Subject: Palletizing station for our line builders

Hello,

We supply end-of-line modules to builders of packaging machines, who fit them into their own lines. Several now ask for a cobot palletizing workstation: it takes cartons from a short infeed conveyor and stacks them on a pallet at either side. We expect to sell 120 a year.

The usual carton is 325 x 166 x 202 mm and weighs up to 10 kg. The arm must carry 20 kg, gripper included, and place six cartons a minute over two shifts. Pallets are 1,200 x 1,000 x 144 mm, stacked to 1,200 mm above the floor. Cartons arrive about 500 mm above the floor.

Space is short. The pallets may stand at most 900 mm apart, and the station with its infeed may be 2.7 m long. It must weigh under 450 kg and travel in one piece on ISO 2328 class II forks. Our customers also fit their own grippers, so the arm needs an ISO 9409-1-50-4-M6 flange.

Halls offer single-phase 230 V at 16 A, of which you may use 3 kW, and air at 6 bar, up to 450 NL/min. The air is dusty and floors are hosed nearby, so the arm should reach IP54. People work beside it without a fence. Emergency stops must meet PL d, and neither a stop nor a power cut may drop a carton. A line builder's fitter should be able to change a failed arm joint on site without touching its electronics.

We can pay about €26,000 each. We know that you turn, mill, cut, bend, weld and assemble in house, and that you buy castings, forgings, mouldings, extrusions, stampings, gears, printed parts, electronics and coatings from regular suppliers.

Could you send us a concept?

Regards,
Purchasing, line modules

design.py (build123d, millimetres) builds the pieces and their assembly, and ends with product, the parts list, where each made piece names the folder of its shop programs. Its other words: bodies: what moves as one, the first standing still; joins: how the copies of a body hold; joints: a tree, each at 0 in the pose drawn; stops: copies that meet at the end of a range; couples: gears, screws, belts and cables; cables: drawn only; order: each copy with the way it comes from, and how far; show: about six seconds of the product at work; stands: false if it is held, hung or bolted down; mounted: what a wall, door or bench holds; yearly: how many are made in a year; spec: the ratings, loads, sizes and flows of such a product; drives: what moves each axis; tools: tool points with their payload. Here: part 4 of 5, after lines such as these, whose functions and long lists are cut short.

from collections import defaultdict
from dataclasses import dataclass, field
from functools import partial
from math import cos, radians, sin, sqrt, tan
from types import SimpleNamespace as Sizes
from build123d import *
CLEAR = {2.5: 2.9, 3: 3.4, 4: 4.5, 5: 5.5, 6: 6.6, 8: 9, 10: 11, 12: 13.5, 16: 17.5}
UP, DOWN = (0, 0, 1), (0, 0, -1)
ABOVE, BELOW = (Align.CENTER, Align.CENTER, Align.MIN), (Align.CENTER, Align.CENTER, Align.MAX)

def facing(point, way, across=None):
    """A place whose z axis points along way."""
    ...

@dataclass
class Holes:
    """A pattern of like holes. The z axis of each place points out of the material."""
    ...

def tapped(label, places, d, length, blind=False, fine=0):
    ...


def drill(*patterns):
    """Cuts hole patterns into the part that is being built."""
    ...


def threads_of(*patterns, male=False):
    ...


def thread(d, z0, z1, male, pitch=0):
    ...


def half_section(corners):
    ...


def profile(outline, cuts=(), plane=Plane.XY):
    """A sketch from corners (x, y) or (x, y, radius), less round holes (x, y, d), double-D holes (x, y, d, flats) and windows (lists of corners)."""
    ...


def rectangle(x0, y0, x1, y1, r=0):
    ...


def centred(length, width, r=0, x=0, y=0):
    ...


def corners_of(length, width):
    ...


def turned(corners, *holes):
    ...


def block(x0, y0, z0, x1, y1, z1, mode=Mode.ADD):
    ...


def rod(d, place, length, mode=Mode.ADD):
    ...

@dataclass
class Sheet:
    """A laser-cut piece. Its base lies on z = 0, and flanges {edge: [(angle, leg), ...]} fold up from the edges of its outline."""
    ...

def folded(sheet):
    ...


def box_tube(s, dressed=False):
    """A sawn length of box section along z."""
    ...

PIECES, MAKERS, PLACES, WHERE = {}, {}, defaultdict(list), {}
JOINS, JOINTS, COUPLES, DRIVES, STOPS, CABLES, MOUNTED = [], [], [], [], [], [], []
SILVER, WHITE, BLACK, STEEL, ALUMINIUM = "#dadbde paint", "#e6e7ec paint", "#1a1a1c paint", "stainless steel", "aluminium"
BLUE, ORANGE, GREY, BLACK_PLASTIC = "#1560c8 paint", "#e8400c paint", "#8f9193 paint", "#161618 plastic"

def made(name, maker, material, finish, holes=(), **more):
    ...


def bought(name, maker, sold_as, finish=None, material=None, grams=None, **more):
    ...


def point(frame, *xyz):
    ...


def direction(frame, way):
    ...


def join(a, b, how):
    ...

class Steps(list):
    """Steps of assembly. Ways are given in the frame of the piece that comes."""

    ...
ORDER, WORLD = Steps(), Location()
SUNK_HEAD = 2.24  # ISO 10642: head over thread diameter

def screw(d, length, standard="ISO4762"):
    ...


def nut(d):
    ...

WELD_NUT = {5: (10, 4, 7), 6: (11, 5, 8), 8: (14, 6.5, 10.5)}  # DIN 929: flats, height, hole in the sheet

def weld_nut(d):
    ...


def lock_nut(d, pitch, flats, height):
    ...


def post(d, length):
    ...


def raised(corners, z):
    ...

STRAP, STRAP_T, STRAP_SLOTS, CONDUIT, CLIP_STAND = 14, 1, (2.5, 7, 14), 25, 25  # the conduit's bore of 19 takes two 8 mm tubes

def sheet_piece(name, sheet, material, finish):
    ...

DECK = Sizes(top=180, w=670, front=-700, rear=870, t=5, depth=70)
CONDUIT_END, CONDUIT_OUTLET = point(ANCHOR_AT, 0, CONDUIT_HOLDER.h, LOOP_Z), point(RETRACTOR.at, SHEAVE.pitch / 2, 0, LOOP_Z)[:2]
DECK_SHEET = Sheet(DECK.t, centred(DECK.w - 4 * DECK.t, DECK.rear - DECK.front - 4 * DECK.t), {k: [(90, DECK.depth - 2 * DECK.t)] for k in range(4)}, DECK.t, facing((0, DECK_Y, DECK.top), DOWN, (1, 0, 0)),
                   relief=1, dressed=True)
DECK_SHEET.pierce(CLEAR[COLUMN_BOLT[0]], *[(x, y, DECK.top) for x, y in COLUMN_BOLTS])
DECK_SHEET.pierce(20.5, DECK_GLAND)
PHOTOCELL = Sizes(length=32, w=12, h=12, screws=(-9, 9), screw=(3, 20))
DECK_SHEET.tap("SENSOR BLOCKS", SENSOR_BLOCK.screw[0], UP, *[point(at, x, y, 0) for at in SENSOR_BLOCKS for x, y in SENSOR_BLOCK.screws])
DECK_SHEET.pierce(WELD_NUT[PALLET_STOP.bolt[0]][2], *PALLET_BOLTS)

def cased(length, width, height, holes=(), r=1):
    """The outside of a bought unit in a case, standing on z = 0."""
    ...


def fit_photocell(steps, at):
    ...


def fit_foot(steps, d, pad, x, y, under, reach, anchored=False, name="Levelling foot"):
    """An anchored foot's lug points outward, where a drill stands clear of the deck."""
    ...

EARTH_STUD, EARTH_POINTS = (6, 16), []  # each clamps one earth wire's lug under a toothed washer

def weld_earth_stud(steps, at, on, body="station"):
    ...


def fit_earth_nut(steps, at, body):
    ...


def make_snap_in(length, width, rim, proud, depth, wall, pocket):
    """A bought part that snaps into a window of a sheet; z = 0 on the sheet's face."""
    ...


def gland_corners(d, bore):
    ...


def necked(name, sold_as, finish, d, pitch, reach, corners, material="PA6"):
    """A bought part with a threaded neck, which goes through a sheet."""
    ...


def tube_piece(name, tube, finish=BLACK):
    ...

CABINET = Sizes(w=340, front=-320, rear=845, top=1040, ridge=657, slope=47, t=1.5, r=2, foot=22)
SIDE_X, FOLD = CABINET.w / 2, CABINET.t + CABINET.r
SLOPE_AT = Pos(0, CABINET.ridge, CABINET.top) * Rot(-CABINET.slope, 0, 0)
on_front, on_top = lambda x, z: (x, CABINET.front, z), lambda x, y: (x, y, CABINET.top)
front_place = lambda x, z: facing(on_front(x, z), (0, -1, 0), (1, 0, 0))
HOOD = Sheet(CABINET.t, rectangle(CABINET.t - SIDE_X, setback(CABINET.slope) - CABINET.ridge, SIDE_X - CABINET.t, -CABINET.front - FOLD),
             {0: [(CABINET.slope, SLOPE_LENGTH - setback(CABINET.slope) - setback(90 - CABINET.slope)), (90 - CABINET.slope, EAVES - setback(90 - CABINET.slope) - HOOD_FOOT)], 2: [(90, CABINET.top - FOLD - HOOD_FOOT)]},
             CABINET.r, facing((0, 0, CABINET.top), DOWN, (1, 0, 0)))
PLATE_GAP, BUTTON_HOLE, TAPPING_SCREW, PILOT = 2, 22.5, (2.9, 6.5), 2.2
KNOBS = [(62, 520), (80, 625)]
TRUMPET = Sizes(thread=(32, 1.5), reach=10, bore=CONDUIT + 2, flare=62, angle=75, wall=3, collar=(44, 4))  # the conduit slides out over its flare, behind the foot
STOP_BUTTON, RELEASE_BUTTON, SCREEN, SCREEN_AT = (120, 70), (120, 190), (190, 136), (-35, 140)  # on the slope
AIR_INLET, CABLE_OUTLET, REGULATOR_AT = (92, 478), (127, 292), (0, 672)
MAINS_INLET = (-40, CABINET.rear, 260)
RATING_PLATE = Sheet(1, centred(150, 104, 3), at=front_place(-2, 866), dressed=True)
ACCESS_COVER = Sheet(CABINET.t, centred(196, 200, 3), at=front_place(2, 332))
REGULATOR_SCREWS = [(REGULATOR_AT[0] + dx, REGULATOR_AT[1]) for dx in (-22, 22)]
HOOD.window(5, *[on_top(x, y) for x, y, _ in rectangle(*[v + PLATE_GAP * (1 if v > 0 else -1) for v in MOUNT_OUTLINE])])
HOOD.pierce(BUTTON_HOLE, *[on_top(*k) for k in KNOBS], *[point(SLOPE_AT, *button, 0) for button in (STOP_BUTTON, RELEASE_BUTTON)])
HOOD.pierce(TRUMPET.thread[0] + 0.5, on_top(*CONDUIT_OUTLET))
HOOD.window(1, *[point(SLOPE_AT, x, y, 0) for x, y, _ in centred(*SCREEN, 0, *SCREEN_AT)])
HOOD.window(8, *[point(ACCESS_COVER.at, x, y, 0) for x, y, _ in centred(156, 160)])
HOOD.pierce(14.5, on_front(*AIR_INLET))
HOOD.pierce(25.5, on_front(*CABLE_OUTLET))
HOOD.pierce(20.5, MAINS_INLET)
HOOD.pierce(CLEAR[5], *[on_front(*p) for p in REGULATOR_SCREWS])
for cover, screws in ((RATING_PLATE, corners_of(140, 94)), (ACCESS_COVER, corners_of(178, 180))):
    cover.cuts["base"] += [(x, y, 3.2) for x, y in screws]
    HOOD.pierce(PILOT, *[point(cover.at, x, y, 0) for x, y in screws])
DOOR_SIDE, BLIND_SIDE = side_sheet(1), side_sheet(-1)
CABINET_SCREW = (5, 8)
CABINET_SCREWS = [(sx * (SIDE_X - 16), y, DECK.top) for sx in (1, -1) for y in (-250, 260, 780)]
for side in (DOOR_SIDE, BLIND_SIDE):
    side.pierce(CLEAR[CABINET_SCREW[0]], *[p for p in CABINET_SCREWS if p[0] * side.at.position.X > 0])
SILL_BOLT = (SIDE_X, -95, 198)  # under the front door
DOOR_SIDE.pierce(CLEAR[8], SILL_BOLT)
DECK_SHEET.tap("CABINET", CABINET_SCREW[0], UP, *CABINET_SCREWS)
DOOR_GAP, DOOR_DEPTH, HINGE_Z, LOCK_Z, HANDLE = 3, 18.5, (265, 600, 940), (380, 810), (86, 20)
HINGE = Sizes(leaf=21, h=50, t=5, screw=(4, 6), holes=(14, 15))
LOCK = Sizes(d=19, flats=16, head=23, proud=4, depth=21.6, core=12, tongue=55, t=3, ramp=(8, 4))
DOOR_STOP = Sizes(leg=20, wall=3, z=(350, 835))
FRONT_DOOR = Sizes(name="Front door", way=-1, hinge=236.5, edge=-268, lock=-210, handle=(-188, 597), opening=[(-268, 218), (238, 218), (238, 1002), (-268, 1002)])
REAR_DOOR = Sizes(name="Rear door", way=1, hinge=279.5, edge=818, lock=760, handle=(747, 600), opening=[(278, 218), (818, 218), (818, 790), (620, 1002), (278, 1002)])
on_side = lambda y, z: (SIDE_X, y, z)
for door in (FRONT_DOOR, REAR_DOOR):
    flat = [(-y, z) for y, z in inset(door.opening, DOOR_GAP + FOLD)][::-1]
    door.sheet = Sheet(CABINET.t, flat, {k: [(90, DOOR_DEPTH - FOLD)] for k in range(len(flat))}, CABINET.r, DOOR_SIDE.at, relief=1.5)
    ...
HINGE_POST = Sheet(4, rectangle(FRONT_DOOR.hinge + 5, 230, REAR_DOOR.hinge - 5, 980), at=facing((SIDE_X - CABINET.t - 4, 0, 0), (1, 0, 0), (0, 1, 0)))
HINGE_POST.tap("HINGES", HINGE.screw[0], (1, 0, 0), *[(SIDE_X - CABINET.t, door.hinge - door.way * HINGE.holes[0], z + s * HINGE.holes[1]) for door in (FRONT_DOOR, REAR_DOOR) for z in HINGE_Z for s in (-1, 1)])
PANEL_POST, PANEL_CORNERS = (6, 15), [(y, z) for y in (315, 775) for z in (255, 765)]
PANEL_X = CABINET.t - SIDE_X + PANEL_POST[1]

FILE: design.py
# Its tongue holds the braking resistor in the fan's draught, above all else and under the bare steel top
BACK_PLATE = Sheet(4, [(y, z, 5) for y, z in ((300, 240), (790, 240), (790, 780), (400, 780), (400, 985), (300, 985))], at=facing((PANEL_X, 0, 0), (1, 0, 0), (0, 1, 0)))
on_panel = lambda y, z, lift=0: BACK_PLATE.at * Pos(y, z, BACK_PLATE.t + lift)
BACK_PLATE.cuts["base"] += [(y, z, CLEAR[PANEL_POST[0]]) for y, z in PANEL_CORNERS]
BLIND_SIDE.pierce(CLEAR[PANEL_POST[0]], *[(-SIDE_X, y, z) for y, z in PANEL_CORNERS])
FAN = Sizes(at=(480, 900), w=120, t=25, pitch=105)
BLIND_SIDE.pierce(CLEAR[4], *[(-SIDE_X, FAN.at[0] + a, FAN.at[1] + b) for a, b in corners_of(FAN.pitch, FAN.pitch)])
for y, z, length, rows in ((*FAN.at, 84, 9), (30, 290, 200, 9)):
    for k in range(rows):
        BLIND_SIDE.window(2, *[(-SIDE_X, a, b) for a, b, _ in centred(length, 5, 0, y, z + 10 * (k - rows // 2))])
EAR, EAR_T, UNIT_SCREW = 14, 2, (4, 5)
# Units with screw ears: name, sold as, size, place, grams, finish
PANEL_UNITS = [("Controller", "robot controller, 24 V, CAN and Ethernet, 16 I/O, safety inputs", (320, 200, 160), (510, 375), 6500, "#3c3f44 paint"),
               ("Drive supply", "switching supply 230 V to 48 V, 3 kW, 62 A, with output diode", (278, 130, 84), (489, 560), 4000, ALUMINIUM),
               ("Braking resistor", "braking resistor 0.56 ohm, 300 W, 5 kW for 1 s, aluminium cased, with thermostat (break contact, 160 C) and thermal fuse", (60, 170, 30), (350, 895), 600, ALUMINIUM),
               ("Valve block", "manifold with a bistable 3/2 valve, a closed 2/2 valve and a vacuum switch, 24 V", (70, 90, 60), (725, 560), 500, "#5a5d62 paint")]
ears_of = lambda size: corners_of(size[0] + EAR, size[1] - EAR)
RAIL = Sizes(length=480, y=545, z=700, w=35, h=7.5, screws=(-232, 232))  # EN 60715
# Units on the rail: name, sold as, size, place along it, grams, finish
RAIL_UNITS = [("Leakage breaker", "residual-current breaker with overcurrent trip (RCBO) 230 V, 2 poles, C16, 30 mA", (36, 85, 70), -204, 220, "#e8e8e8 plastic"),
              ("Logic supply", "switching supply 230 V to 24 V, 240 W, 10 A", (63, 100, 114), -152, 900, ALUMINIUM),
              ("Safety relay", "two-channel safety relay 24 V, PL d, with instant and delayed contacts, 6 A, feedback loop and monitored reset", (23, 100, 114), -107, 180, "#e8c020 plastic"),
              ("Branch fuses", "electronic circuit breaker 24 V, two channels of 3 A, with terminals", (18, 85, 70), -84, 70, "#9a9c9e plastic"),
              ("Arm breaker", "DC circuit breaker 60 V, 1 pole, C40", (18, 85, 70), -64, 120, "#e8e8e8 plastic"),
              *[("Contactor", "DC contactor 48 V, 80 A, 24 V coil, with a mirror contact and a 6 A make contact", (55, 85, 95), x, 600, "#5a5d62 plastic") for x in (-25, 32)],
              ("Inrush limiter", "DC inrush limiter 48 V, 80 A: 10 ohm precharge, with a bypass that closes at 5 V across it", (36, 100, 95), 80, 250, "#3c3f44 plastic"),
              ("Brake chopper", "brake chopper for a 48 V bus, on at 54 V, 100 A, with a fault contact that opens after 1 s of current", (45, 100, 95), 122, 350, ALUMINIUM),
              ("Terminal strip", "rail terminals 10 mm2 with earth terminal", (76, 55, 48), 185, 200, "#9a9c9e plastic")]
SHORT_RAIL_UNITS = [("Buffer battery", "DC buffer unit 24 V, 10 A, with charger, fuse and sealed lead battery 1.2 Ah", (105, 120, 110), -18, 1700, "#3c3f44 plastic"),
                    ("Roller driver", "drive card for a motor roller, 24 V, 2 A rated, 5 A peak", (30, 100, 90), 54, 120, "#2e8b4e plastic")]
BACK_PLATE.holes.append(tapped("UNITS", [Pos(at[0] + a, at[1] + b, BACK_PLATE.t) for _, _, size, at, *_ in PANEL_UNITS for a, b in ears_of(size)] + [Pos(RAIL.y + a, RAIL.z, BACK_PLATE.t) for a in RAIL.screws], UNIT_SCREW[0], BACK_PLATE.t))


def make_hood():
    return folded(HOOD)


def make_door_side():
    return folded(DOOR_SIDE)


def make_blind_side():
    return folded(BLIND_SIDE)


def make_front_door():
    return folded(FRONT_DOOR.sheet)


def make_rear_door():
    return folded(REAR_DOOR.sheet)


def make_hinge_post():
    return folded(HINGE_POST)


def make_rating_plate():
    return folded(RATING_PLATE)


def make_access_cover():
    return folded(ACCESS_COVER)


def make_back_plate():
    return folded(BACK_PLATE)


def make_door_stop():
    leg, wall = DOOR_STOP.leg, DOOR_STOP.wall
    with BuildPart() as piece:
        extrude(profile([(0, 0), (leg, 0), (leg, wall), (wall, wall), (wall, leg), (0, leg)]), (DOOR_STOP.z[1] - DOOR_STOP.z[0]) / 2, both=True)
    return piece.part


def hinge_holes(way):
    if way < 0:
        return Holes("", [facing((0, -HINGE.holes[0], s * HINGE.holes[1]), (1, 0, 0)) for s in (-1, 1)], CLEAR[HINGE.screw[0]], HINGE.t, countersink=SUNK_HEAD * HINGE.screw[0])
    return tapped("", [facing((-HINGE.t, way * HINGE.holes[0], s * HINGE.holes[1]), (-1, 0, 0)) for s in (-1, 1)], HINGE.screw[0], HINGE.t)


def make_hinge_leaf(way):
    """z along the pin, x out of the cabinet. The door's leaf (+y) has the middle knuckle, the frame's the outer two and the pin."""
    r, middle = HINGE.t, HINGE.h / 2 + 0.2 * (way < 0)
    with BuildPart() as piece:
        block(-r, way * (r + 0.2), -HINGE.h / 2, 0, way * HINGE.leaf, HINGE.h / 2)
        for z0, z1 in [(-middle / 2, middle / 2)] if way > 0 else [(-HINGE.h / 2, -middle / 2), (middle / 2, HINGE.h / 2)]:
            rod(2 * r - 0.2, Pos(0, 0, z0), z1 - z0)
            block(0.5 - r, 0, z0, 0, way * (r + 1), z1)
        Cylinder(2.05 if way > 0 else 2, HINGE.h, mode=Mode.SUBTRACT if way > 0 else Mode.ADD)
        drill(hinge_holes(way))
    return piece.part


def make_lock_case():
    """Its two flats key it in the door."""
    bore, reach = LOCK.core + 0.1, 18
    with BuildPart() as piece:
        revolve(half_section([(bore, -reach), (LOCK.d, -reach, 0.5), (LOCK.d, 0), (LOCK.head, 0), (LOCK.head, LOCK.proud, 1.5), (LOCK.core + 4, LOCK.proud), (LOCK.core + 4, 0.9), (bore, 0.9)]), Axis.Z)
        for side in (-1, 1):
            block(-LOCK.d, side * LOCK.flats / 2, -reach, LOCK.d, side * LOCK.d, 0, Mode.SUBTRACT)
    return piece.part


def make_lock_core():
    with BuildPart() as piece:
        revolve(half_section([(0, LOCK.proud), (LOCK.core + 3.8, LOCK.proud), (LOCK.core + 3.8, 1), (LOCK.core, 1), (LOCK.core, -LOCK.depth), (0, -LOCK.depth)]), Axis.Z)
        block(-4, -4, -LOCK.depth - LOCK.t, 4, 4, -LOCK.depth)
        block(-1, -6, LOCK.proud - 2.5, 1, 6, LOCK.proud, Mode.SUBTRACT)
        rod(5, Pos(0, 0, -LOCK.depth - LOCK.t), 10, Mode.SUBTRACT)
    return piece.part


def make_lock_tongue():
    """The wings at its tip ride up the door stop, and draw the door in."""
    (run, rise), flat, wing = LOCK.ramp, 5, 25
    face = [(-flat - run, -rise), (-flat, 0), (flat, 0), (flat + run, -rise)]
    with BuildPart() as piece:
        extrude(profile(rectangle(-10, -9, LOCK.tongue - wing + 4, 9, 4), [centred(8.1, 8.1)]), -LOCK.t)
        extrude(profile([(y, z - LOCK.t) for y, z in face] + face[::-1], plane=Plane.YZ.offset(LOCK.tongue - wing)), wing, dir=(1, 0, 0))
    return piece.part


def make_eared_unit(size):
    with BuildPart() as piece:
        add(cased(*size, r=2))
        extrude(profile(centred(size[0] + 2 * EAR, size[1], 2), [(x, y, CLEAR[UNIT_SCREW[0]]) for x, y in ears_of(size)]), EAR_T)
    return piece.part


def make_rail(rail):
    w, h = RAIL.w / 2, RAIL.h
    half = [(13.5, 0), (13.5, h - 1), (w, h - 1), (w, h), (12.5, h), (12.5, 1)]
    with BuildPart() as piece:
        extrude(profile(half + [(-y, z) for y, z in half[::-1]], plane=Plane.YZ), rail.length / 2, both=True)
        drill(Holes("", [Pos(x, 0, 1) for x in rail.screws], CLEAR[UNIT_SCREW[0]], 1))
    return piece.part


def make_rail_unit(size):
    with BuildPart() as piece:
        with Locations((0, 0, 3)):
            Box(*size, align=ABOVE)
        block(-size[0], -RAIL.w / 2, RAIL.h - 1, size[0], RAIL.w / 2, RAIL.h, Mode.SUBTRACT)
        block(-size[0], -14, 0, size[0], 14, RAIL.h, Mode.SUBTRACT)
    return piece.part


def fit_rail(steps, name, size, at, units):
    rail = steps.put(bought(name, partial(make_rail, size), "mounting rail 35 x 7.5, EN 60715", "zinc steel", "steel"), at)
    for unit, sold_as, case, x, grams, finish in units:
        copy = steps.put(bought(unit, partial(make_rail_unit, case), sold_as + ", with rail clip", finish, "PA6 V0", grams), at * Pos(x, 0, 0), way=(1, 0, 0), travel=size.length)
        join(copy, rail, "clamp")  # its clip slides on from the rail's end
    steps.each(screw(UNIT_SCREW[0], 6, "ISO7380"), at, [Pos(x, 0, 1) for x in size.screws])


FAN_HOLES = tapped("", [facing((x, y, 0), DOWN) for x, y in corners_of(FAN.pitch, FAN.pitch)], 4, 10)


def make_fan():
    with BuildPart() as piece:
        extrude(profile(centred(FAN.w, FAN.w, 5), [(0, 0, FAN.w - 6)]), FAN.t)
        rod(44, Pos(0, 0, 2), FAN.t - 2)
        block(2 - FAN.w / 2, -3, FAN.t - 3, FAN.w / 2 - 2, 3, FAN.t)
        block(-3, 2 - FAN.w / 2, FAN.t - 3, 3, FAN.w / 2 - 2, FAN.t)
        drill(FAN_HOLES)
    return piece.part


def make_regulator():
    """z out of the wall, y up, the origin between the bracket's screws."""
    with BuildPart() as piece:
        extrude(profile(rectangle(-30, -16, 30, 9, 3), [(x - REGULATOR_AT[0], 0, CLEAR[5]) for x, _ in REGULATOR_SCREWS]), 2)
        block(-14, -16, 2, 14, -13, 40)
        extrude(profile(rectangle(-30, -62, 30, -16, 6), plane=Plane.XY.offset(15)), 48)
        rod(32, facing((0, -16, 39), (0, 1, 0)), 7)  # the knob's locking ring
        rod(28, facing((0, -16, 39), (0, 1, 0)), 38)
        rod(20, facing((30, -36, 39), (1, 0, 0)), 14)
        drill(*REGULATOR_PORTS)
    return piece.part


def plugged(d, corners):
    return [(0, -6), (d, -6, 0.5), (d, 0), *corners]


def make_filter_bowl(d):
    """In a guard with two rows of sight slots."""
    with BuildPart() as piece:
        revolve(half_section(plugged(d, [(46, 0), (42, 80, 6), (12, 80), (12, 92), (0, 92)])), Axis.Z)
        with Locations((0, 0, 23), (0, 0, 54)), PolarLocations(23, 8):
            Box(6, 5, 22, mode=Mode.SUBTRACT)
    return piece.part


def make_pressure_gauge(d):
    dial = 16
    with BuildPart() as piece:
        revolve(half_section(plugged(d, [(14, 0), (14, 4), (44, 4), (44, 18, 1), (38, 18), (38, dial), (0, dial)])), Axis.Z)
        with Locations((0, 0, dial)):
            with PolarLocations(16, 11, -45, 270, endpoint=True):
                Box(3, 0.6, 0.6, mode=Mode.SUBTRACT)
            with PolarLocations(4, 1, 63):
                Box(20, 1.2, 1, align=ABOVE)  # needle
            Cylinder(2.5, 1.5, align=ABOVE)
    return piece.part


def make_shut_off_valve(d):
    return turned(plugged(d, [(16, 0), (16, 12), (28, 12), (28, 38, 2), (14, 38), (14, 52), (0, 52)]))


def make_regulator_plug(d):
    return turned(plugged(d, [(11, 0), (11, 4, 1), (0, 4)]))


# What is screwed into it: name, sold as, place, thread, maker, finish, material
REGULATOR_PARTS = [("Filter bowl", "filter bowl with guard, drain and 5 micron element", facing((0, -62, 39), (0, -1, 0)), 36, make_filter_bowl, "#8c8c8e plastic", "PC"),
                   ("Pressure gauge", "pressure gauge 40 mm, 10 bar", Pos(0, -42, 63), 10, make_pressure_gauge, "#f0f0f0 plastic", "PC"),
                   ("Shut-off valve", "sleeve valve for 8 mm tube", facing((-30, -34, 39), (-1, 0, 0)), 13, make_shut_off_valve, "#1e8fe0 paint", "PC"),
                   ("Regulator plug", "screw plug M8 x 1 for the spare outlet", facing((30, -27, 56), (1, 0, 0)), 8, make_regulator_plug, "brass", "brass")]
REGULATOR_PORTS = [tapped("", [at], d, 7, fine=1) for _, _, at, d, *_ in REGULATOR_PARTS]


def make_conduit_fitting():
    t, (collar, high) = TRUMPET, TRUMPET.collar
    flare = lambda radius: (t.bore / 2 + t.flare - radius * cos(radians(t.angle)), high + radius * sin(radians(t.angle)))
    throat, root, neck = (t.bore / 2, high), (t.bore / 2 + t.wall, high), t.thread[0] / 2
    with BuildPart() as piece:
        with BuildSketch(Plane.XZ):
            with BuildLine():
                Polyline(throat, (t.bore / 2, -t.reach), (neck, -t.reach), (neck, 0), (collar / 2, 0), (collar / 2, high), root)
                RadiusArc(root, flare(t.flare - t.wall), t.flare - t.wall)
                Line(flare(t.flare - t.wall), flare(t.flare))
                RadiusArc(throat, flare(t.flare), t.flare)
            make_face()
        revolve(axis=Axis.Z)
    return piece.part


def fit_with_nut(piece, at, d, pitch, reach, flats):
    """A part through the cabinet's wall, and its nut behind."""
    ORDER.put(piece, at)
    ORDER.put(lock_nut(d, pitch, flats, 5), at * Pos(0, 0, -CABINET.t) * Rot(180, 0, 0), travel=reach + 5, then=[(0, 0, -90) if direction(at, UP)[2] > 0.5 else direction(at, (0, 0, -70)), (400, 0, 0)])


def fit_through(name, sold_as, finish, at, d, pitch, reach, corners, flats, material="PA6"):
    fit_with_nut(necked(name, sold_as, finish, d, pitch, reach, corners, material), at, d, pitch, reach, flats)


def build_door(door):
    body, steps, sheet = door.name.lower(), Steps(), door.sheet
    outward = lambda y, z: facing(on_side(y, z), (1, 0, 0), DOWN)
    pan = steps.put(sheet_piece(door.name, sheet, "steel DC01", WHITE), sheet.at, body)
    weld_earth_stud(steps, facing((SIDE_X - CABINET.t, door.hinge + door.way * 60, 720), (-1, 0, 0)), pan, body)
    fit_earth_nut(steps, *EARTH_POINTS[-1])
    handle = bought("Door handle", partial(make_snap_in, *HANDLE, 3, 2, 14, CABINET.t, 14), "snap-in flush pull 92 x 26", BLACK_PLASTIC, "ABS")
    join(steps.put(handle, facing(on_side(*door.handle), (1, 0, 0), UP), body), pan, "snap")
    leaves = [(bought(f"Hinge {name} leaf", partial(make_hinge_leaf, way), "screw-on cabinet hinge 50 x 42, 180 degrees", "chrome", "zinc", threads=threads_of(hinge_holes(way))), on) for name, way, on in (("door", 1, body), ("frame", -1, "station"))]
    hinges = [facing((SIDE_X + HINGE.t, door.hinge, z), (0, 0, door.way), (1, 0, 0)) for z in HINGE_Z]
    for at in hinges:
        pair = steps.unit(leaves, at, (1, 0, 0))
        steps.each(screw(*HINGE.screw, "ISO7380"), at, [p * Pos(0, 0, CABINET.t) for p in hinge_holes(1).places], body, 20)
    sold, locks = "quarter-turn cam lock 19 x 16 mm with detent, slotted", {}
    for z, which in zip(LOCK_Z, ("lower", "upper")):
        at, cam = outward(door.lock, z), f"{body} {which} lock"
        unit = steps.unit([(bought("Lock case", make_lock_case, sold, "chrome", "zinc", threads=[thread(LOCK.d, 0, -18, True, 1)]), body),
                           (bought("Lock core", make_lock_core, sold, "chrome", "zinc", threads=[thread(5, -LOCK.depth - LOCK.t, 10 - LOCK.depth - LOCK.t, False)]), cam)], at)
        steps.put(lock_nut(LOCK.d, 1, 24, 5), at * Pos(0, 0, -CABINET.t) * Rot(180, 0, 0), body)
        steps.put(bought("Lock tongue", make_lock_tongue, "ramped cam tongue 55 mm for a quarter-turn lock", "zinc steel", "steel"), at * Pos(0, 0, -LOCK.depth), cam, DOWN)
        steps.put(screw(5, 8, "ISO7380"), at * Pos(0, 0, -LOCK.depth - LOCK.t) * Rot(180, 0, 0), cam)
        locks[cam] = {"name": cam, "type": "hinge", "on": body, "moves": cam, "at": point(at, 0, 0, -8), "axis": [door.way, 0, 0], "range": [0, 90], "holds_by": unit}
    ORDER.append({"group": body, "steps": steps})
    ORDER.append({"put": ["@" + body], "from": [1, 0, 0], "travel": 60})
    for at in hinges:
        ORDER.each(screw(HINGE.screw[0], 12, "ISO10642"), at, hinge_holes(-1).places)
    JOINTS.extend([{"name": body, "type": "hinge", "on": "station", "moves": body, "at": list(hinges[1].position), "axis": [0, 0, -door.way], "range": [0, 180]}, *locks.values()])
    STOPS.extend([{"joint": body, "at": 0, "between": [pan, door.stop]}, {"joint": body, "at": 180, "between": pair}])


def build_cabinet():
    shell, panel = Steps(), Steps()
    white = lambda name, sheet: sheet_piece(name, sheet, "steel DC01", WHITE)
    door_side = shell.put(white("Door side", DOOR_SIDE), DOOR_SIDE.at)
    for door in (FRONT_DOOR, REAR_DOOR):
        at = facing((SIDE_X - CABINET.t - DOOR_STOP.leg, door.edge + door.way * 2 * DOOR_GAP, sum(DOOR_STOP.z) / 2), (0, 0, -door.way), (1, 0, 0))
        door.stop = shell.put(made("Door stop", make_door_stop, "mild steel S235", WHITE), at, way=(-1, 0, 0))
        join(door.stop, door_side, "weld")
    join(shell.put(sheet_piece("Hinge post", HINGE_POST, "mild steel S235", WHITE), HINGE_POST.at, way=DOWN), door_side, "weld")
    hood = shell.put(white("Hood", HOOD), HOOD.at, way=(-1, 0, 0))
    join(hood, door_side, "weld")
    blind_side = shell.put(white("Blind side", BLIND_SIDE), BLIND_SIDE.at, way=DOWN)
    join(blind_side, hood, "weld")
    weld_earth_stud(shell, facing((CABINET.t - SIDE_X, 620, 840), (1, 0, 0)), blind_side)
    fit_earth_nut(shell, *EARTH_POINTS[-1])
    shell.put(screw(8, 12, "ISO7380"), facing(SILL_BOLT, (1, 0, 0)))
    shell.put(nut(8), facing(SILL_BOLT, (-1, 0, 0)) * Pos(0, 0, CABINET.t))
    ORDER.group("cabinet", shell, WORLD, UP, 900)
    ORDER.each(screw(*CABINET_SCREW, "ISO7380"), WORLD, [Pos(p) * Pos(0, 0, CABINET.t) for p in CABINET_SCREWS], travel=20)

    panel.put(sheet_piece("Back plate", BACK_PLATE, "galvanised steel DX51D", "zinc steel"), BACK_PLATE.at)
    for name, sold_as, size, at, grams, finish in PANEL_UNITS:
        panel.put(bought(name, partial(make_eared_unit, size), sold_as, finish, "steel", grams), on_panel(*at))
        panel.each(screw(UNIT_SCREW[0], 6, "ISO7380"), on_panel(*at, EAR_T), [Pos(x, y, 0) for x, y in ears_of(size)])
    fit_rail(panel, "Rail", RAIL, on_panel(RAIL.y, RAIL.z), RAIL_UNITS)
    panel.each(post(*PANEL_POST), BACK_PLATE.at, [facing((y, z, 0), DOWN) for y, z in PANEL_CORNERS])
    panel.each(nut(PANEL_POST[0]), on_panel(0, 0), [Pos(y, z, 0) for y, z in PANEL_CORNERS])
    ORDER.group("back plate", panel, WORLD, (1, 0, 0), 400)
    outside = lambda y, z: facing((-SIDE_X, y, z), (-1, 0, 0))
    ORDER.each(screw(PANEL_POST[0], 10, "ISO7380"), WORLD, [outside(*c) for c in PANEL_CORNERS])
    fan = facing((CABINET.t - SIDE_X, *FAN.at), (1, 0, 0), (0, 1, 0))
    ORDER.put(bought("Fan", make_fan, "fan 120 x 25, 24 V 4 W, with M4 inserts", BLACK_PLASTIC, "PBT-GF30", 160, threads=threads_of(FAN_HOLES)), fan, travel=400)
    ORDER.each(screw(4, 10, "ISO7380"), fan, [p * Pos(0, 0, CABINET.t) for p in FAN_HOLES.places])

    for knob in KNOBS:
        fit_through("Pallet button", "mushroom push button 22 mm, 24 V", BLACK_PLASTIC, Pos(on_top(*knob)), 22, 1, 30, [(30, 0), (30, 8), (46, 8), (46, 24, 3), (0, 24)], 28)
    fit_through("Stop button", "emergency stop button 22 mm, two break contacts", "#c0281e plastic", SLOPE_AT * Pos(*STOP_BUTTON, 0), 22, 1, 30, [(30, 0), (30, 12), (40, 14), (40, 24, 4), (0, 24)], 28)
    fit_through("Release button", "guarded hold-to-run push button 22 mm, 24 V 4 A", "#e8c020 plastic", SLOPE_AT * Pos(*RELEASE_BUTTON, 0), 22, 1, 30, [(30, 0), (30, 14, 1), (25, 14), (25, 9), (0, 9)], 28)
    (d, pitch), reach = TRUMPET.thread, TRUMPET.reach
    trumpet = bought("Conduit fitting", make_conduit_fitting, f"bell-mouth guide M{d} x {pitch} for sliding {CONDUIT} mm conduit", "#c4c6c8 plastic", "acetal (POM)", threads=[thread(d, 0, -reach, True, pitch)])
    fit_with_nut(trumpet, Pos(on_top(*CONDUIT_OUTLET)), d, pitch, reach, d + 7)
    for name, sold_as, at, d, bore in (("Cable gland", "cable gland M25 x 1.5 with strain relief and a seal for five cables", front_place(*CABLE_OUTLET), 25, 16.5),
                                       ("Mains gland", "cable gland M20 x 1.5 with strain relief, 6 to 12 mm", facing(MAINS_INLET, (0, 1, 0)), 20, 9.2)):
        fit_through(name, sold_as, "#c4c6c8 plastic", at, d, 1.5, 10, gland_corners(d, bore), d + 7)
    fit_through("Bulkhead fitting", "bulkhead push-in fitting M14 x 1 for 8 mm tube", "nickel", front_place(*AIR_INLET), 14, 1, 20, [(19, 0), (19, 5), (14, 5), (14, 14, 1), (8.2, 14)], 17, "brass")
    screen = bought("Touchscreen", partial(make_snap_in, *SCREEN, 7, 5, 32, CABINET.t, 0.5), "7 inch touch panel, 24 V, Ethernet, with spring catches", "#202226 plastic", "ABS", 600)
    join(ORDER.put(screen, SLOPE_AT * Pos(*SCREEN_AT, 0)), hood, "snap")
    at = front_place(*REGULATOR_AT)
    ORDER.put(bought("Regulator", make_regulator, "filter regulator G1/4 with bracket, 10 bar", BLACK, "aluminium A380", threads=threads_of(*REGULATOR_PORTS)), at)
    for name, sold_as, port, d, maker, finish, material in REGULATOR_PARTS:
        ORDER.put(bought(name, partial(maker, d), sold_as, finish, material, threads=[thread(d, 0, -6, True, 1)]), at * port)
    ORDER.each(screw(5, 12, "ISO7380"), WORLD, [front_place(*p) * Pos(0, 0, 2) for p in REGULATOR_SCREWS])
    ORDER.each(nut(5), WORLD, [front_place(*p) * Pos(0, 0, -CABINET.t) * Rot(180, 0, 0) for p in REGULATOR_SCREWS], travel=100, then=[(400, 0, 0)])
    for name, cover, material, finish in (("Rating plate", RATING_PLATE, "stainless steel 304", STEEL), ("Access cover", ACCESS_COVER, "steel DC01", WHITE)):
        ORDER.put(sheet_piece(name, cover, material, finish), cover.at)
        ORDER.each(screw(*TAPPING_SCREW, "TAPPING"), cover.at, [Pos(x, y, cover.t) for x, y, _ in cover.cuts["base"]])
    for door in (FRONT_DOOR, REAR_DOOR):
        build_door(door)


# ================================================================ the pick conveyor
CONVEYOR = Sizes(left=-242, right=304, end=-908, start=-1458, bottom=420, left_top=500, right_top=532, t=3, guard=239, guard_t=2)
ROLLER = Sizes(d=38, z=477, first=-965, pitch=76.2, count=7, axle=12, hub=24, stub=16, screw=(8, 16), rows=(250, 270), row_w=5)
SPROCKET = Sizes(teeth=14, pitch=9.525, roller=6.35, tip=46.3, plate=(8.2, 1.3), play=0.3)  # ISO 606, 06B
SPROCKET.d = SPROCKET.pitch / sin(radians(180 / SPROCKET.teeth))
ROLLERS_Y = [ROLLER.first - k * ROLLER.pitch for k in range(ROLLER.count)]
STANDS_Y, LEG_X, LEG, LEG_FOOT, FRAME_BOLT_X, TIE_X = (-980, -1380), (-225, 250), 40, 60, (-262, 285), (-150, 150)
CONVEYOR_FOLD, STAND_TOP = 2 * CONVEYOR.t, CONVEYOR.bottom - LEG
GUARD_SCREWS = [(290, y, CONVEYOR.right_top) for y in (-1010, -1360)]
GUIDE = Sizes(x=246, h=14, z=511, y=(-985, -1140), screws=(-1000, -1045, -1122))
STOP_BOLTS, STOP_Z, STOP_FLANGE, STOP_RIM = [(-927, z) for z in (450, 480)], (432, 542), 20, 12
END_CELL = Pos(258, -945, CONVEYOR.right_top + CONVEYOR.guard_t) * Rot(0, 0, 180)
# A second stop button stands on the chain guard where cartons come in
STOP_STATION = Sizes(w=68, h=53, floor=10, screws=[(-15, -25), (-15, 25)], screw=(4, 18), at=Pos(273, -1422, CONVEYOR.right_top + CONVEYOR.guard_t))
STOP_STATION_HOLES = Holes("", [Pos(x, y, STOP_STATION.h) for x, y in STOP_STATION.screws], CLEAR[STOP_STATION.screw[0]], STOP_STATION.h, counterbore=(8, STOP_STATION.h - STOP_STATION.floor))


def side_frame(x, top, legs, first):
    """A channel whose web stands at x, with its flanges toward -x. first: the thread at the motor roller."""
    outline = rectangle(-CONVEYOR.end, CONVEYOR.bottom + CONVEYOR_FOLD, -CONVEYOR.start, top - CONVEYOR_FOLD)
    sheet = Sheet(CONVEYOR.t, outline, {0: [(90, legs[0])], 2: [(90, legs[1])]}, CONVEYOR.t, facing((x, 0, 0), (-1, 0, 0), (0, -1, 0)), dressed=True)
    sheet.pierce(CLEAR[first], (x, ROLLERS_Y[0], ROLLER.z))
    sheet.pierce(CLEAR[ROLLER.screw[0]], *[(x, y, ROLLER.z) for y in ROLLERS_Y[1:]])
    return sheet


LEFT_FRAME = side_frame(CONVEYOR.left, CONVEYOR.left_top, (28, 28), ROLLER.axle)
RIGHT_FRAME = side_frame(CONVEYOR.right + CONVEYOR.t, CONVEYOR.right_top, (CONVEYOR.right - CONVEYOR.t - CONVEYOR.guard + 2, 22), ROLLER.screw[0])
for frame, x in zip((LEFT_FRAME, RIGHT_FRAME), FRAME_BOLT_X):
    hole = lambda d: WELD_NUT[d][2] if frame is RIGHT_FRAME else CLEAR[d]  # no spanner gets in beside the chains
    frame.pierce(hole(8), *[(x, y, CONVEYOR.bottom) for y in STANDS_Y])
    frame.pierce(hole(6), *[(frame.at.position.X, y, z) for y, z in STOP_BOLTS])
LEFT_FRAME.pierce(CLEAR[6], *[(FRAME_BOLT_X[0], y + ROLLER.pitch / 4, CONVEYOR.left_top) for y in ROLLERS_Y])  # for a side guide's brackets; clear of the bend
RIGHT_FRAME.pierce(CLEAR[6], *[(CONVEYOR.right, y, GUIDE.z) for y in GUIDE.screws])
RIGHT_FRAME.pierce(WELD_NUT[5][2], *GUARD_SCREWS)
# The wall from below and the guard's lip from above close round each roller's hub within 2 mm, and overlap, so that no finger gets at the chains (ISO 13857)
WALL_FOOT, WALL_TOP, WALL_END, LIP_END, HUB_SLOT = CONVEYOR.bottom + CONVEYOR.t, ROLLER.z + 2, CONVEYOR.end - STOP_FLANGE - 2, ROLLER.z - 12, ROLLER.hub / 2 + 2


def hub_notch(y, mouth, way):
    """The corners (y, z) of a notch that reaches from its mouth round a hub."""
    return [(y + HUB_SLOT, mouth), (y + HUB_SLOT, ROLLER.z + way * HUB_SLOT), (y - HUB_SLOT, ROLLER.z + way * HUB_SLOT), (y - HUB_SLOT, mouth)]


CHAIN_WALL = Sheet(2, [(CONVEYOR.start, WALL_FOOT), (WALL_END, WALL_FOOT), (WALL_END, STOP_Z[0] + 4), (CONVEYOR.end, STOP_Z[0] + 4), (CONVEYOR.end, WALL_TOP),
                       *[(a, z, (HUB_SLOT - 1) * (z < WALL_TOP)) for y in ROLLERS_Y for a, z in hub_notch(y, WALL_TOP, -1)], (CONVEYOR.start, WALL_TOP)], at=facing((CONVEYOR.guard + 3, 0, 0), (1, 0, 0), (0, 1, 0)))
GUARD_TOP = CONVEYOR.right_top + CONVEYOR.guard_t
GUARD = Sheet(CONVEYOR.guard_t, rectangle(CONVEYOR.guard + 2 * CONVEYOR.guard_t, -CONVEYOR.end, CONVEYOR.right + CONVEYOR.t, -CONVEYOR.start), {2: [(90, 108)], 3: [(90, GUARD_TOP - 2 * CONVEYOR.guard_t - LIP_END)]}, CONVEYOR.guard_t,
              facing((0, 0, GUARD_TOP), DOWN, (1, 0, 0)), dressed=True)
for y in ROLLERS_Y:
    GUARD.notch(HUB_SLOT - 1, *[(CONVEYOR.guard, a, z) for a, z in hub_notch(y, LIP_END, 1)])
GUARD.pierce(CLEAR[5], *GUARD_SCREWS)
GUARD.pierce(CLEAR[PHOTOCELL.screw[0]], *[point(END_CELL, x, 0, 0) for x in PHOTOCELL.screws])
GUARD.pierce(CLEAR[STOP_STATION.screw[0]], *[point(STOP_STATION.at, x, y, 0) for x, y in STOP_STATION.screws])
STOP_RIGHT = CONVEYOR.right + 2 * CONVEYOR.t
END_STOP = Sheet(CONVEYOR.t, rectangle(CONVEYOR.left + CONVEYOR_FOLD, STOP_Z[0], STOP_RIGHT - CONVEYOR_FOLD, STOP_Z[1]), {0: [(90, STOP_FLANGE)], 1: [(90, 30)], 2: [(90, STOP_RIM)], 3: [(90, 30)]}, CONVEYOR.t,
                 facing((0, CONVEYOR.end + CONVEYOR_FOLD, 0), (0, -1, 0), (1, 0, 0)), relief=CONVEYOR.t, dressed=True)
END_STOP.pierce(CLEAR[6], *[(x, y, z) for x in (CONVEYOR.left, STOP_RIGHT) for y, z in STOP_BOLTS])
# Two beams lie on the deck and on both stands' low bars, and carry the conveyor when the station is lifted
DECK_BOLT_Y, BEAM_TAIL = DECK.front + 50, 125  # the tail bears on the deck when a jolt throws the conveyor up
DECK_SHEET.pierce(CLEAR[8], *[(x, DECK_BOLT_Y, DECK.top) for x in TIE_X])
STAND_PLATE = Sheet(3, rectangle(-30, -90, 30, 0, 3))  # closes each end of a stand's top bar
LEG_PAD = Sheet(12, centred(LEG, LEG, 4))
LEG_PAD.tap("FOOT", 12, UP, (0, 0, LEG_PAD.t))


SLEEVE = (12, 1.5)  # welded through a bar, so that its bolt doesn't crush it


def stand_tube(length, bolts=()):
    return Sizes(w=LEG, h=LEG, wall=2, r=4, length=length, holes=[Holes("BOLTS", [facing((0, LEG / 2, z), (0, 1, 0)) for z in bolts], SLEEVE[0] + 0.2, LEG)] if bolts else [])


TOP_BAR_X, LOW_BAR_X = sum(FRAME_BOLT_X) / 2, sum(LEG_X) / 2
STAND_LEG = stand_tube(STAND_TOP - LEG_FOOT - LEG_PAD.t)
STAND_TOP_BAR = stand_tube(FRAME_BOLT_X[1] - FRAME_BOLT_X[0] + 36, [x - TOP_BAR_X for x in FRAME_BOLT_X])
STAND_LOW_BAR = stand_tube(LEG_X[1] - LEG_X[0] - LEG, [x - LOW_BAR_X for x in TIE_X])
CONVEYOR_BEAM_ENDS = (STANDS_Y[1] - 20, DECK_BOLT_Y + BEAM_TAIL)
CONVEYOR_BEAM_Y = sum(CONVEYOR_BEAM_ENDS) / 2
CONVEYOR_BEAM = stand_tube(CONVEYOR_BEAM_ENDS[1] - CONVEYOR_BEAM_ENDS[0], [y - CONVEYOR_BEAM_Y for y in (*STANDS_Y, DECK_BOLT_Y)])
GUIDE_HOLES = [tapped("SCREWS", [facing((CONVEYOR.right - GUIDE.x, y - sum(GUIDE.y) / 2, 0), (1, 0, 0)) for y in GUIDE.screws], 6, 16, True)]


def make_left_frame():
    return folded(LEFT_FRAME)


def make_right_frame():
    return folded(RIGHT_FRAME)


def make_chain_wall():
    return folded(CHAIN_WALL)


def make_chain_guard():
    return folded(GUARD)


def make_end_stop():
    return folded(END_STOP)


def make_conveyor_beam():
    return box_tube(CONVEYOR_BEAM, dressed=True)


def make_leg_pad():
    return folded(LEG_PAD)


def make_stand_plate():
    return folded(STAND_PLATE)


def make_stand_leg():
    return box_tube(STAND_LEG)


def make_stand_top_bar():
    return box_tube(STAND_TOP_BAR)


def make_stand_low_bar():
    return box_tube(STAND_LOW_BAR)


def make_bolt_sleeve():
    with BuildPart() as piece:
        Cylinder(SLEEVE[0] / 2, LEG, align=BELOW)
        Cylinder(SLEEVE[0] / 2 - SLEEVE[1], LEG, align=BELOW, mode=Mode.SUBTRACT)
    return piece.part


def make_chain_guide():
    with BuildPart() as piece:
        Box(CONVEYOR.right - GUIDE.x, GUIDE.y[0] - GUIDE.y[1], GUIDE.h, align=(Align.MIN, Align.CENTER, Align.CENTER))
        drill(*GUIDE_HOLES)
    return piece.part


def make_roller_axle(motor):
    """Along z, which is the product's x. A motor roller's stator is part of its axle, and its cable leaves by a threaded stub."""
    a, b, d, tap = CONVEYOR.left, CONVEYOR.right, ROLLER.axle, ROLLER.screw[0]
    inside = [(d, a + 20), (32 if motor else d + 4, a + 20), (32 if motor else d + 4, CONVEYOR.guard - 18), (d, CONVEYOR.guard - 18)]
    left = [(0, a - ROLLER.stub), (d, a - ROLLER.stub, 1), (d, a), (d + 4, a), (d + 4, a + 4), (d, a + 4)] if motor else [(0, a + 18), (tap, a + 18), (tap, a), (d, a)]
    return turned([*left, *inside, (d, b), (tap, b), (tap, b - 18), (0, b - 18)])


def make_roller_shell():
    a, b, bore = CONVEYOR.left + 5, CONVEYOR.guard - 3, ROLLER.axle + 0.1
    sprockets = [c for z in ROLLER.rows for c in ((ROLLER.hub, z), (SPROCKET.tip, z), (SPROCKET.tip, z + ROLLER.row_w), (ROLLER.hub, z + ROLLER.row_w))]
    with BuildPart() as piece:
        revolve(half_section([(bore, a), (ROLLER.d, a, 2), (ROLLER.d, b, 2), (ROLLER.hub, b), *sprockets[:-1], (bore, sprockets[-1][1]), (bore, b - 14.8), (ROLLER.d - 3, b - 14.8), (ROLLER.d - 3, a + 14.8), (bore, a + 14.8)]), Axis.Z)
        with BuildSketch(Plane.XY.offset(ROLLER.rows[0])), PolarLocations(SPROCKET.d / 2 + 2, SPROCKET.teeth):
            SlotCenterToCenter(4, SPROCKET.roller + 0.1)
        extrude(amount=ROLLER.rows[1] - ROLLER.rows[0] + ROLLER.row_w, mode=Mode.SUBTRACT)
    return piece.part

def make_chain():
    """The link plates as two bands beside the teeth, joined over their tips"""
    (height, t), play = SPROCKET.plate, SPROCKET.play
    with BuildPart() as piece:
        with BuildSketch(Plane.XY.offset(-play - t)):
            SlotCenterToCenter(ROLLER.pitch, SPROCKET.d + height)
            SlotCenterToCenter(ROLLER.pitch, SPROCKET.d - height, mode=Mode.SUBTRACT)
        extrude(amount=ROLLER.row_w + 2 * (play + t))
        with BuildSketch(Plane.XY.offset(-play)):
            SlotCenterToCenter(ROLLER.pitch, SPROCKET.tip + 0.1)
        extrude(amount=ROLLER.row_w + 2 * play, mode=Mode.SUBTRACT)
    return piece.part


def make_stop_station_button():
    return turned(raised([(0, 0), (30, 0), (30, 12), (40, 14), (40, 24, 4), (0, 24)], STOP_STATION.h))


def build_conveyor():
    along_x = lambda *p: facing(p, (1, 0, 0), (0, 1, 0))
    steel = lambda name, sheet, finish: sheet_piece(name, sheet, "mild steel S235", finish)
    track, shells, axles = Steps(), [], []
    track.put(steel("Left frame", LEFT_FRAME, "#38393b paint"), LEFT_FRAME.at)
    ends = [thread(ROLLER.screw[0], x, x + way * 18, False) for x, way in ((CONVEYOR.left, 1), (CONVEYOR.right, -1))]
    stub = thread(ROLLER.axle, CONVEYOR.left, CONVEYOR.left - ROLLER.stub, True)
    for k, y in enumerate(ROLLERS_Y):
        name, motor, at = f"roller {k + 1}", k == 0, along_x(0, y, ROLLER.z)
        kind, sold = ("Motor roller", "geared motor roller 38 mm, 24 V 40 W, with twin sprocket 06B, 14 teeth") if motor else ("Roller", "conveyor roller 38 mm on ball bearings, with twin sprocket 06B, 14 teeth")
        axle, shell = track.unit([(bought(f"{kind} axle", partial(make_roller_axle, motor), sold, "zinc steel", "steel", 1400 if motor else 550, threads=[stub, ends[1]] if motor else ends), "station"),
                                  (bought(f"{kind} shell", make_roller_shell, sold, "chrome", "steel", 850), name)], at)
        axles.append(axle)
        shells.append(shell)
        JOINTS.append({"name": name, "type": "hinge", "on": "station", "moves": name, "at": [CONVEYOR.left + 12, y, ROLLER.z], "axis": [-1, 0, 0]})
    DRIVES.append({"joint": "roller 1", "by": [axles[0], shells[0]], "rated": 1.2, "peak": 3, "speed": 1200})
    bolt = screw(*ROLLER.screw, "ISO7380")
    track.each(bolt, WORLD, [facing((CONVEYOR.left - CONVEYOR.t, y, ROLLER.z), (-1, 0, 0)) for y in ROLLERS_Y[1:]])
    track.put(nut(ROLLER.axle), facing((CONVEYOR.left - CONVEYOR.t, ROLLERS_Y[0], ROLLER.z), (-1, 0, 0)))
    side = Steps()
    right = side.put(steel("Right frame", RIGHT_FRAME, GREY), RIGHT_FRAME.at)
    for d, places in ((5, [facing((x, y, z - CONVEYOR.t), DOWN) for x, y, z in GUARD_SCREWS]), (6, [facing((CONVEYOR.right, y, z), (-1, 0, 0)) for y, z in STOP_BOLTS]),
                      (8, [Pos(FRAME_BOLT_X[1], y, WALL_FOOT) for y in STANDS_Y])):
        for copy in side.each(weld_nut(d), WORLD, places, travel=20):
            join(copy, right, "weld")
    join(side.put(steel("Chain wall", CHAIN_WALL, GREY), CHAIN_WALL.at, way=DOWN), right, "weld")
    track.group("chain side", side, WORLD, DOWN, 26.5, [(100, 0, 0)])  # the wall passes under the sprockets, and rises to the hubs
    outer = CONVEYOR.right + CONVEYOR.t
    track.each(bolt, WORLD, [along_x(outer, y, ROLLER.z) for y in ROLLERS_Y])
    for k, y in enumerate(ROLLERS_Y[1:], 1):
        chain = bought("Chain", make_chain, "roller chain 06B-1, 30 links with connecting link", "blackened steel", "steel")
        COUPLES.append({"follows": f"roller {k + 1}", "drive": f"roller {k}", "between": [shells[k], shells[k - 1]], "belt": track.wind(chain, along_x(ROLLER.rows[k % 2], y + ROLLER.pitch / 2, ROLLER.z), "station", "wound")})
    track.put(made("Chain guide", make_chain_guide, "acetal (POM)", BLACK_PLASTIC, GUIDE_HOLES), Pos(GUIDE.x, sum(GUIDE.y) / 2, GUIDE.z), way=(0, 1, 0), travel=240)
    track.each(screw(6, 16), WORLD, [along_x(outer, y, GUIDE.z) for y in GUIDE.screws])

    for y, which in zip(STANDS_Y, ("inner", "outer")):
        steps = Steps()
        top = steps.put(tube_piece("Stand top bar", STAND_TOP_BAR, GREY), along_x(TOP_BAR_X, y, STAND_TOP + LEG / 2))
        legs = [steps.put(tube_piece("Stand leg", STAND_LEG, GREY), Pos(x, y, STAND_TOP - STAND_LEG.length / 2), way=DOWN) for x in LEG_X]
        low = steps.put(tube_piece("Stand low bar", STAND_LOW_BAR, GREY), along_x(LOW_BAR_X, y, DECK.top - LEG / 2), way=(1, 0, 0))
        for bar, tube in ((top, STAND_TOP_BAR), (low, STAND_LOW_BAR)):
            for sleeve in steps.each(made("Bolt sleeve", make_bolt_sleeve, "mild steel S235", GREY), WHERE[bar], tube.holes[0].places):
                join(sleeve, bar, "weld")
        for side in (-1, 1):
            join(steps.put(steel("Stand plate", STAND_PLATE, GREY), facing((TOP_BAR_X + side * STAND_TOP_BAR.length / 2, y, CONVEYOR.bottom), (side, 0, 0), (0, side, 0))), top, "weld")
        for leg, x in zip(legs, LEG_X):
            for other in (top, low, steps.put(steel("Leg pad", LEG_PAD, GREY), Pos(x, y, LEG_FOOT), way=DOWN)):
                join(leg, other, "weld")
        for x in LEG_X:
            fit_foot(steps, 12, 50, x, y, LEG_FOOT, 25)
        track.group(f"{which} stand", steps, WORLD, DOWN, 60)
        track.each(screw(8, 55), WORLD, [facing((x, y, STAND_TOP), DOWN) for x in FRAME_BOLT_X], travel=70)
        track.put(nut(8), Pos(FRAME_BOLT_X[0], y, WALL_FOOT), travel=15)
    cover = Steps()
    cover.put(steel("Chain guard", GUARD, ORANGE), GUARD.at)
    fit_photocell(cover, END_CELL)
    cover.each(nut(PHOTOCELL.screw[0]), END_CELL, [facing((x, 0, -CONVEYOR.guard_t), DOWN) for x in PHOTOCELL.screws])
    sold = "emergency stop station 68 x 68, two break contacts"
    cover.unit([(bought("Stop station", partial(cased, STOP_STATION.w, STOP_STATION.w, STOP_STATION.h, [STOP_STATION_HOLES], 4), sold, "#e8c020 plastic", "PC", 130), "station"),
                (bought("Stop station button", make_stop_station_button, sold, "#c0281e plastic", "PA6", 40), "station")], STOP_STATION.at)
    cover.each(screw(*STOP_STATION.screw), STOP_STATION.at, STOP_STATION_HOLES.seats, travel=80)
    cover.each(nut(STOP_STATION.screw[0]), STOP_STATION.at, [facing((x, y, -CONVEYOR.guard_t), DOWN) for x, y in STOP_STATION.screws])
    track.group("chain guard", cover, WORLD, UP, 130)
    track.each(screw(5, 10, "ISO7380"), WORLD, [Pos(p) * Pos(0, 0, CONVEYOR.guard_t) for p in GUARD_SCREWS])
    track.put(steel("End stop", END_STOP, WHITE), END_STOP.at, way=DOWN)
    for x, way in ((STOP_RIGHT, 1), (CONVEYOR.left - CONVEYOR.t, -1)):
        track.each(screw(6, 12, "ISO7380"), WORLD, [facing((x, y, z), (way, 0, 0)) for y, z in STOP_BOLTS])
    track.each(nut(6), WORLD, [along_x(CONVEYOR.left + CONVEYOR.t, y, z) for y, z in STOP_BOLTS], travel=45, then=[(0, 0, 150)])

    for x, which in zip(TIE_X, ("left", "right")):
        steps = Steps()
        beam = steps.put(tube_piece("Conveyor beam", CONVEYOR_BEAM, GREY), facing((x, CONVEYOR_BEAM_Y, DECK.top + LEG / 2), (0, 1, 0), (-1, 0, 0)))
        for sleeve in steps.each("Bolt sleeve", WHERE[beam], CONVEYOR_BEAM.holes[0].places):
            join(sleeve, beam, "weld")
        ORDER.group(f"{which} conveyor beam", steps, WORLD, UP, 60)
        ORDER.put(screw(8, 55), Pos(x, DECK_BOLT_Y, DECK.top + LEG), travel=70)
        ORDER.put(nut(8), facing((x, DECK_BOLT_Y, DECK.top - DECK.t), DOWN), travel=90)
    ORDER.group("conveyor", track, WORLD, (0, -1, 0), 100)
    ORDER.each(screw(8, 90), WORLD, [Pos(x, y, DECK.top + LEG) for x in TIE_X for y in STANDS_Y], travel=105)
    ORDER.each(nut(8), WORLD, [facing((x, y, DECK.top - LEG), DOWN) for x in TIE_X for y in STANDS_Y], travel=20)


# ================================================================ supply and wiring
# 230 V, 16 A: plug > mains cord > terminal strip > leakage breaker > drive supply and logic supply.
#   Earth: terminal strip > rail, drive supply, and one stud each on column, doors and cabinet.
# 48 V, 62 A: drive supply > 40 A arm breaker > two contactors in series > inrush limiter > arm connector > red lead > the drive boards; the black lead returns to the supply.
#   The contactors close on 4.8 A: the limiter charges the boards' 3.2 mF through 10 ohm, which feeds their logic meanwhile, and bridges that after 0.11 s. It is armed again whenever the contactors drop.
#   The pair is 6 mm2 as far as J3, and 1.5 mm2 behind that board's 15 A fuse. The controller keeps the motors together under the supply's 3 kW.
#   The brake chopper lies on the arm's side of contactors and limiter, and feeds the braking resistor: 5.2 kW at 54 V, against 5 kW from J1, J2 and J3 in a stop from full speed.
#   The chopper's fault contact and the resistor's thermostat lie in the stop circuit. A chopper that fails short is cut off within 1.5 s, after 3.2 of the resistor's 5 kJ.
# Each drive board: three-phase bridge > motor leads (J1 to J3 40 A rated and 60 A peak; J4, J5 6 and 12 A); 5 V > the two white read head leads.
# 24 V, 10 A: logic supply > safety relay and fan, and > buffer battery > branch fuses, and > controller > touchscreen, valves.
#   The violet bus cable carries CAN, and on 0.34 mm2 cores and latched 3 A plugs the logic line, the brake line and their return.
#   Logic line: 3 A branch fuse > the boards' logic, 0.6 A in all, and > 2 A fuse on J5's board > grey tool lead > tool socket, which has an RS-485 line of its own. CAN ends at J5.
#   Brake line: 3 A branch fuse > a make contact of each contactor, in series > the brake coils > each board's switch. The coils have no other supply.
#   They are lifted one after another at 24 V and held at 12, 1.5 A at most. Each board reads its switch back, and the arm doesn't start if one has failed.
# Conveyor: logic supply > two safety relay contacts in series > roller driver > motor roller, 2 A rated and 5 A peak.
# Stop button and stop station in series, two channels > safety relay: it cuts the roller driver at once; the arm's drives brake, and after 0.5 s each contactor cuts
#   both the 48 V and the brake line, so the brakes fall in whatever the boards do. The valves keep the vacuum.
#   The contactors' mirror contacts lie in series in the relay's feedback loop: with one welded, it can't be reset.
# Without drive power or mains: the release button, while it is held, bridges the contacts in the brake line, and the one axis chosen on the touchscreen lifts its brake.
#   That board shorts its motor's leads, so the joint gives way slowly.
# Air, 6 bar: regulator > bulkhead > valve block. Its bistable valve > orange tube > both ejectors; its 2/2 valve and vacuum switch > blue tube > both vacuum chambers.
MAINS_PLUG = Sizes(d=56, length=130, at=(-170, 1060))
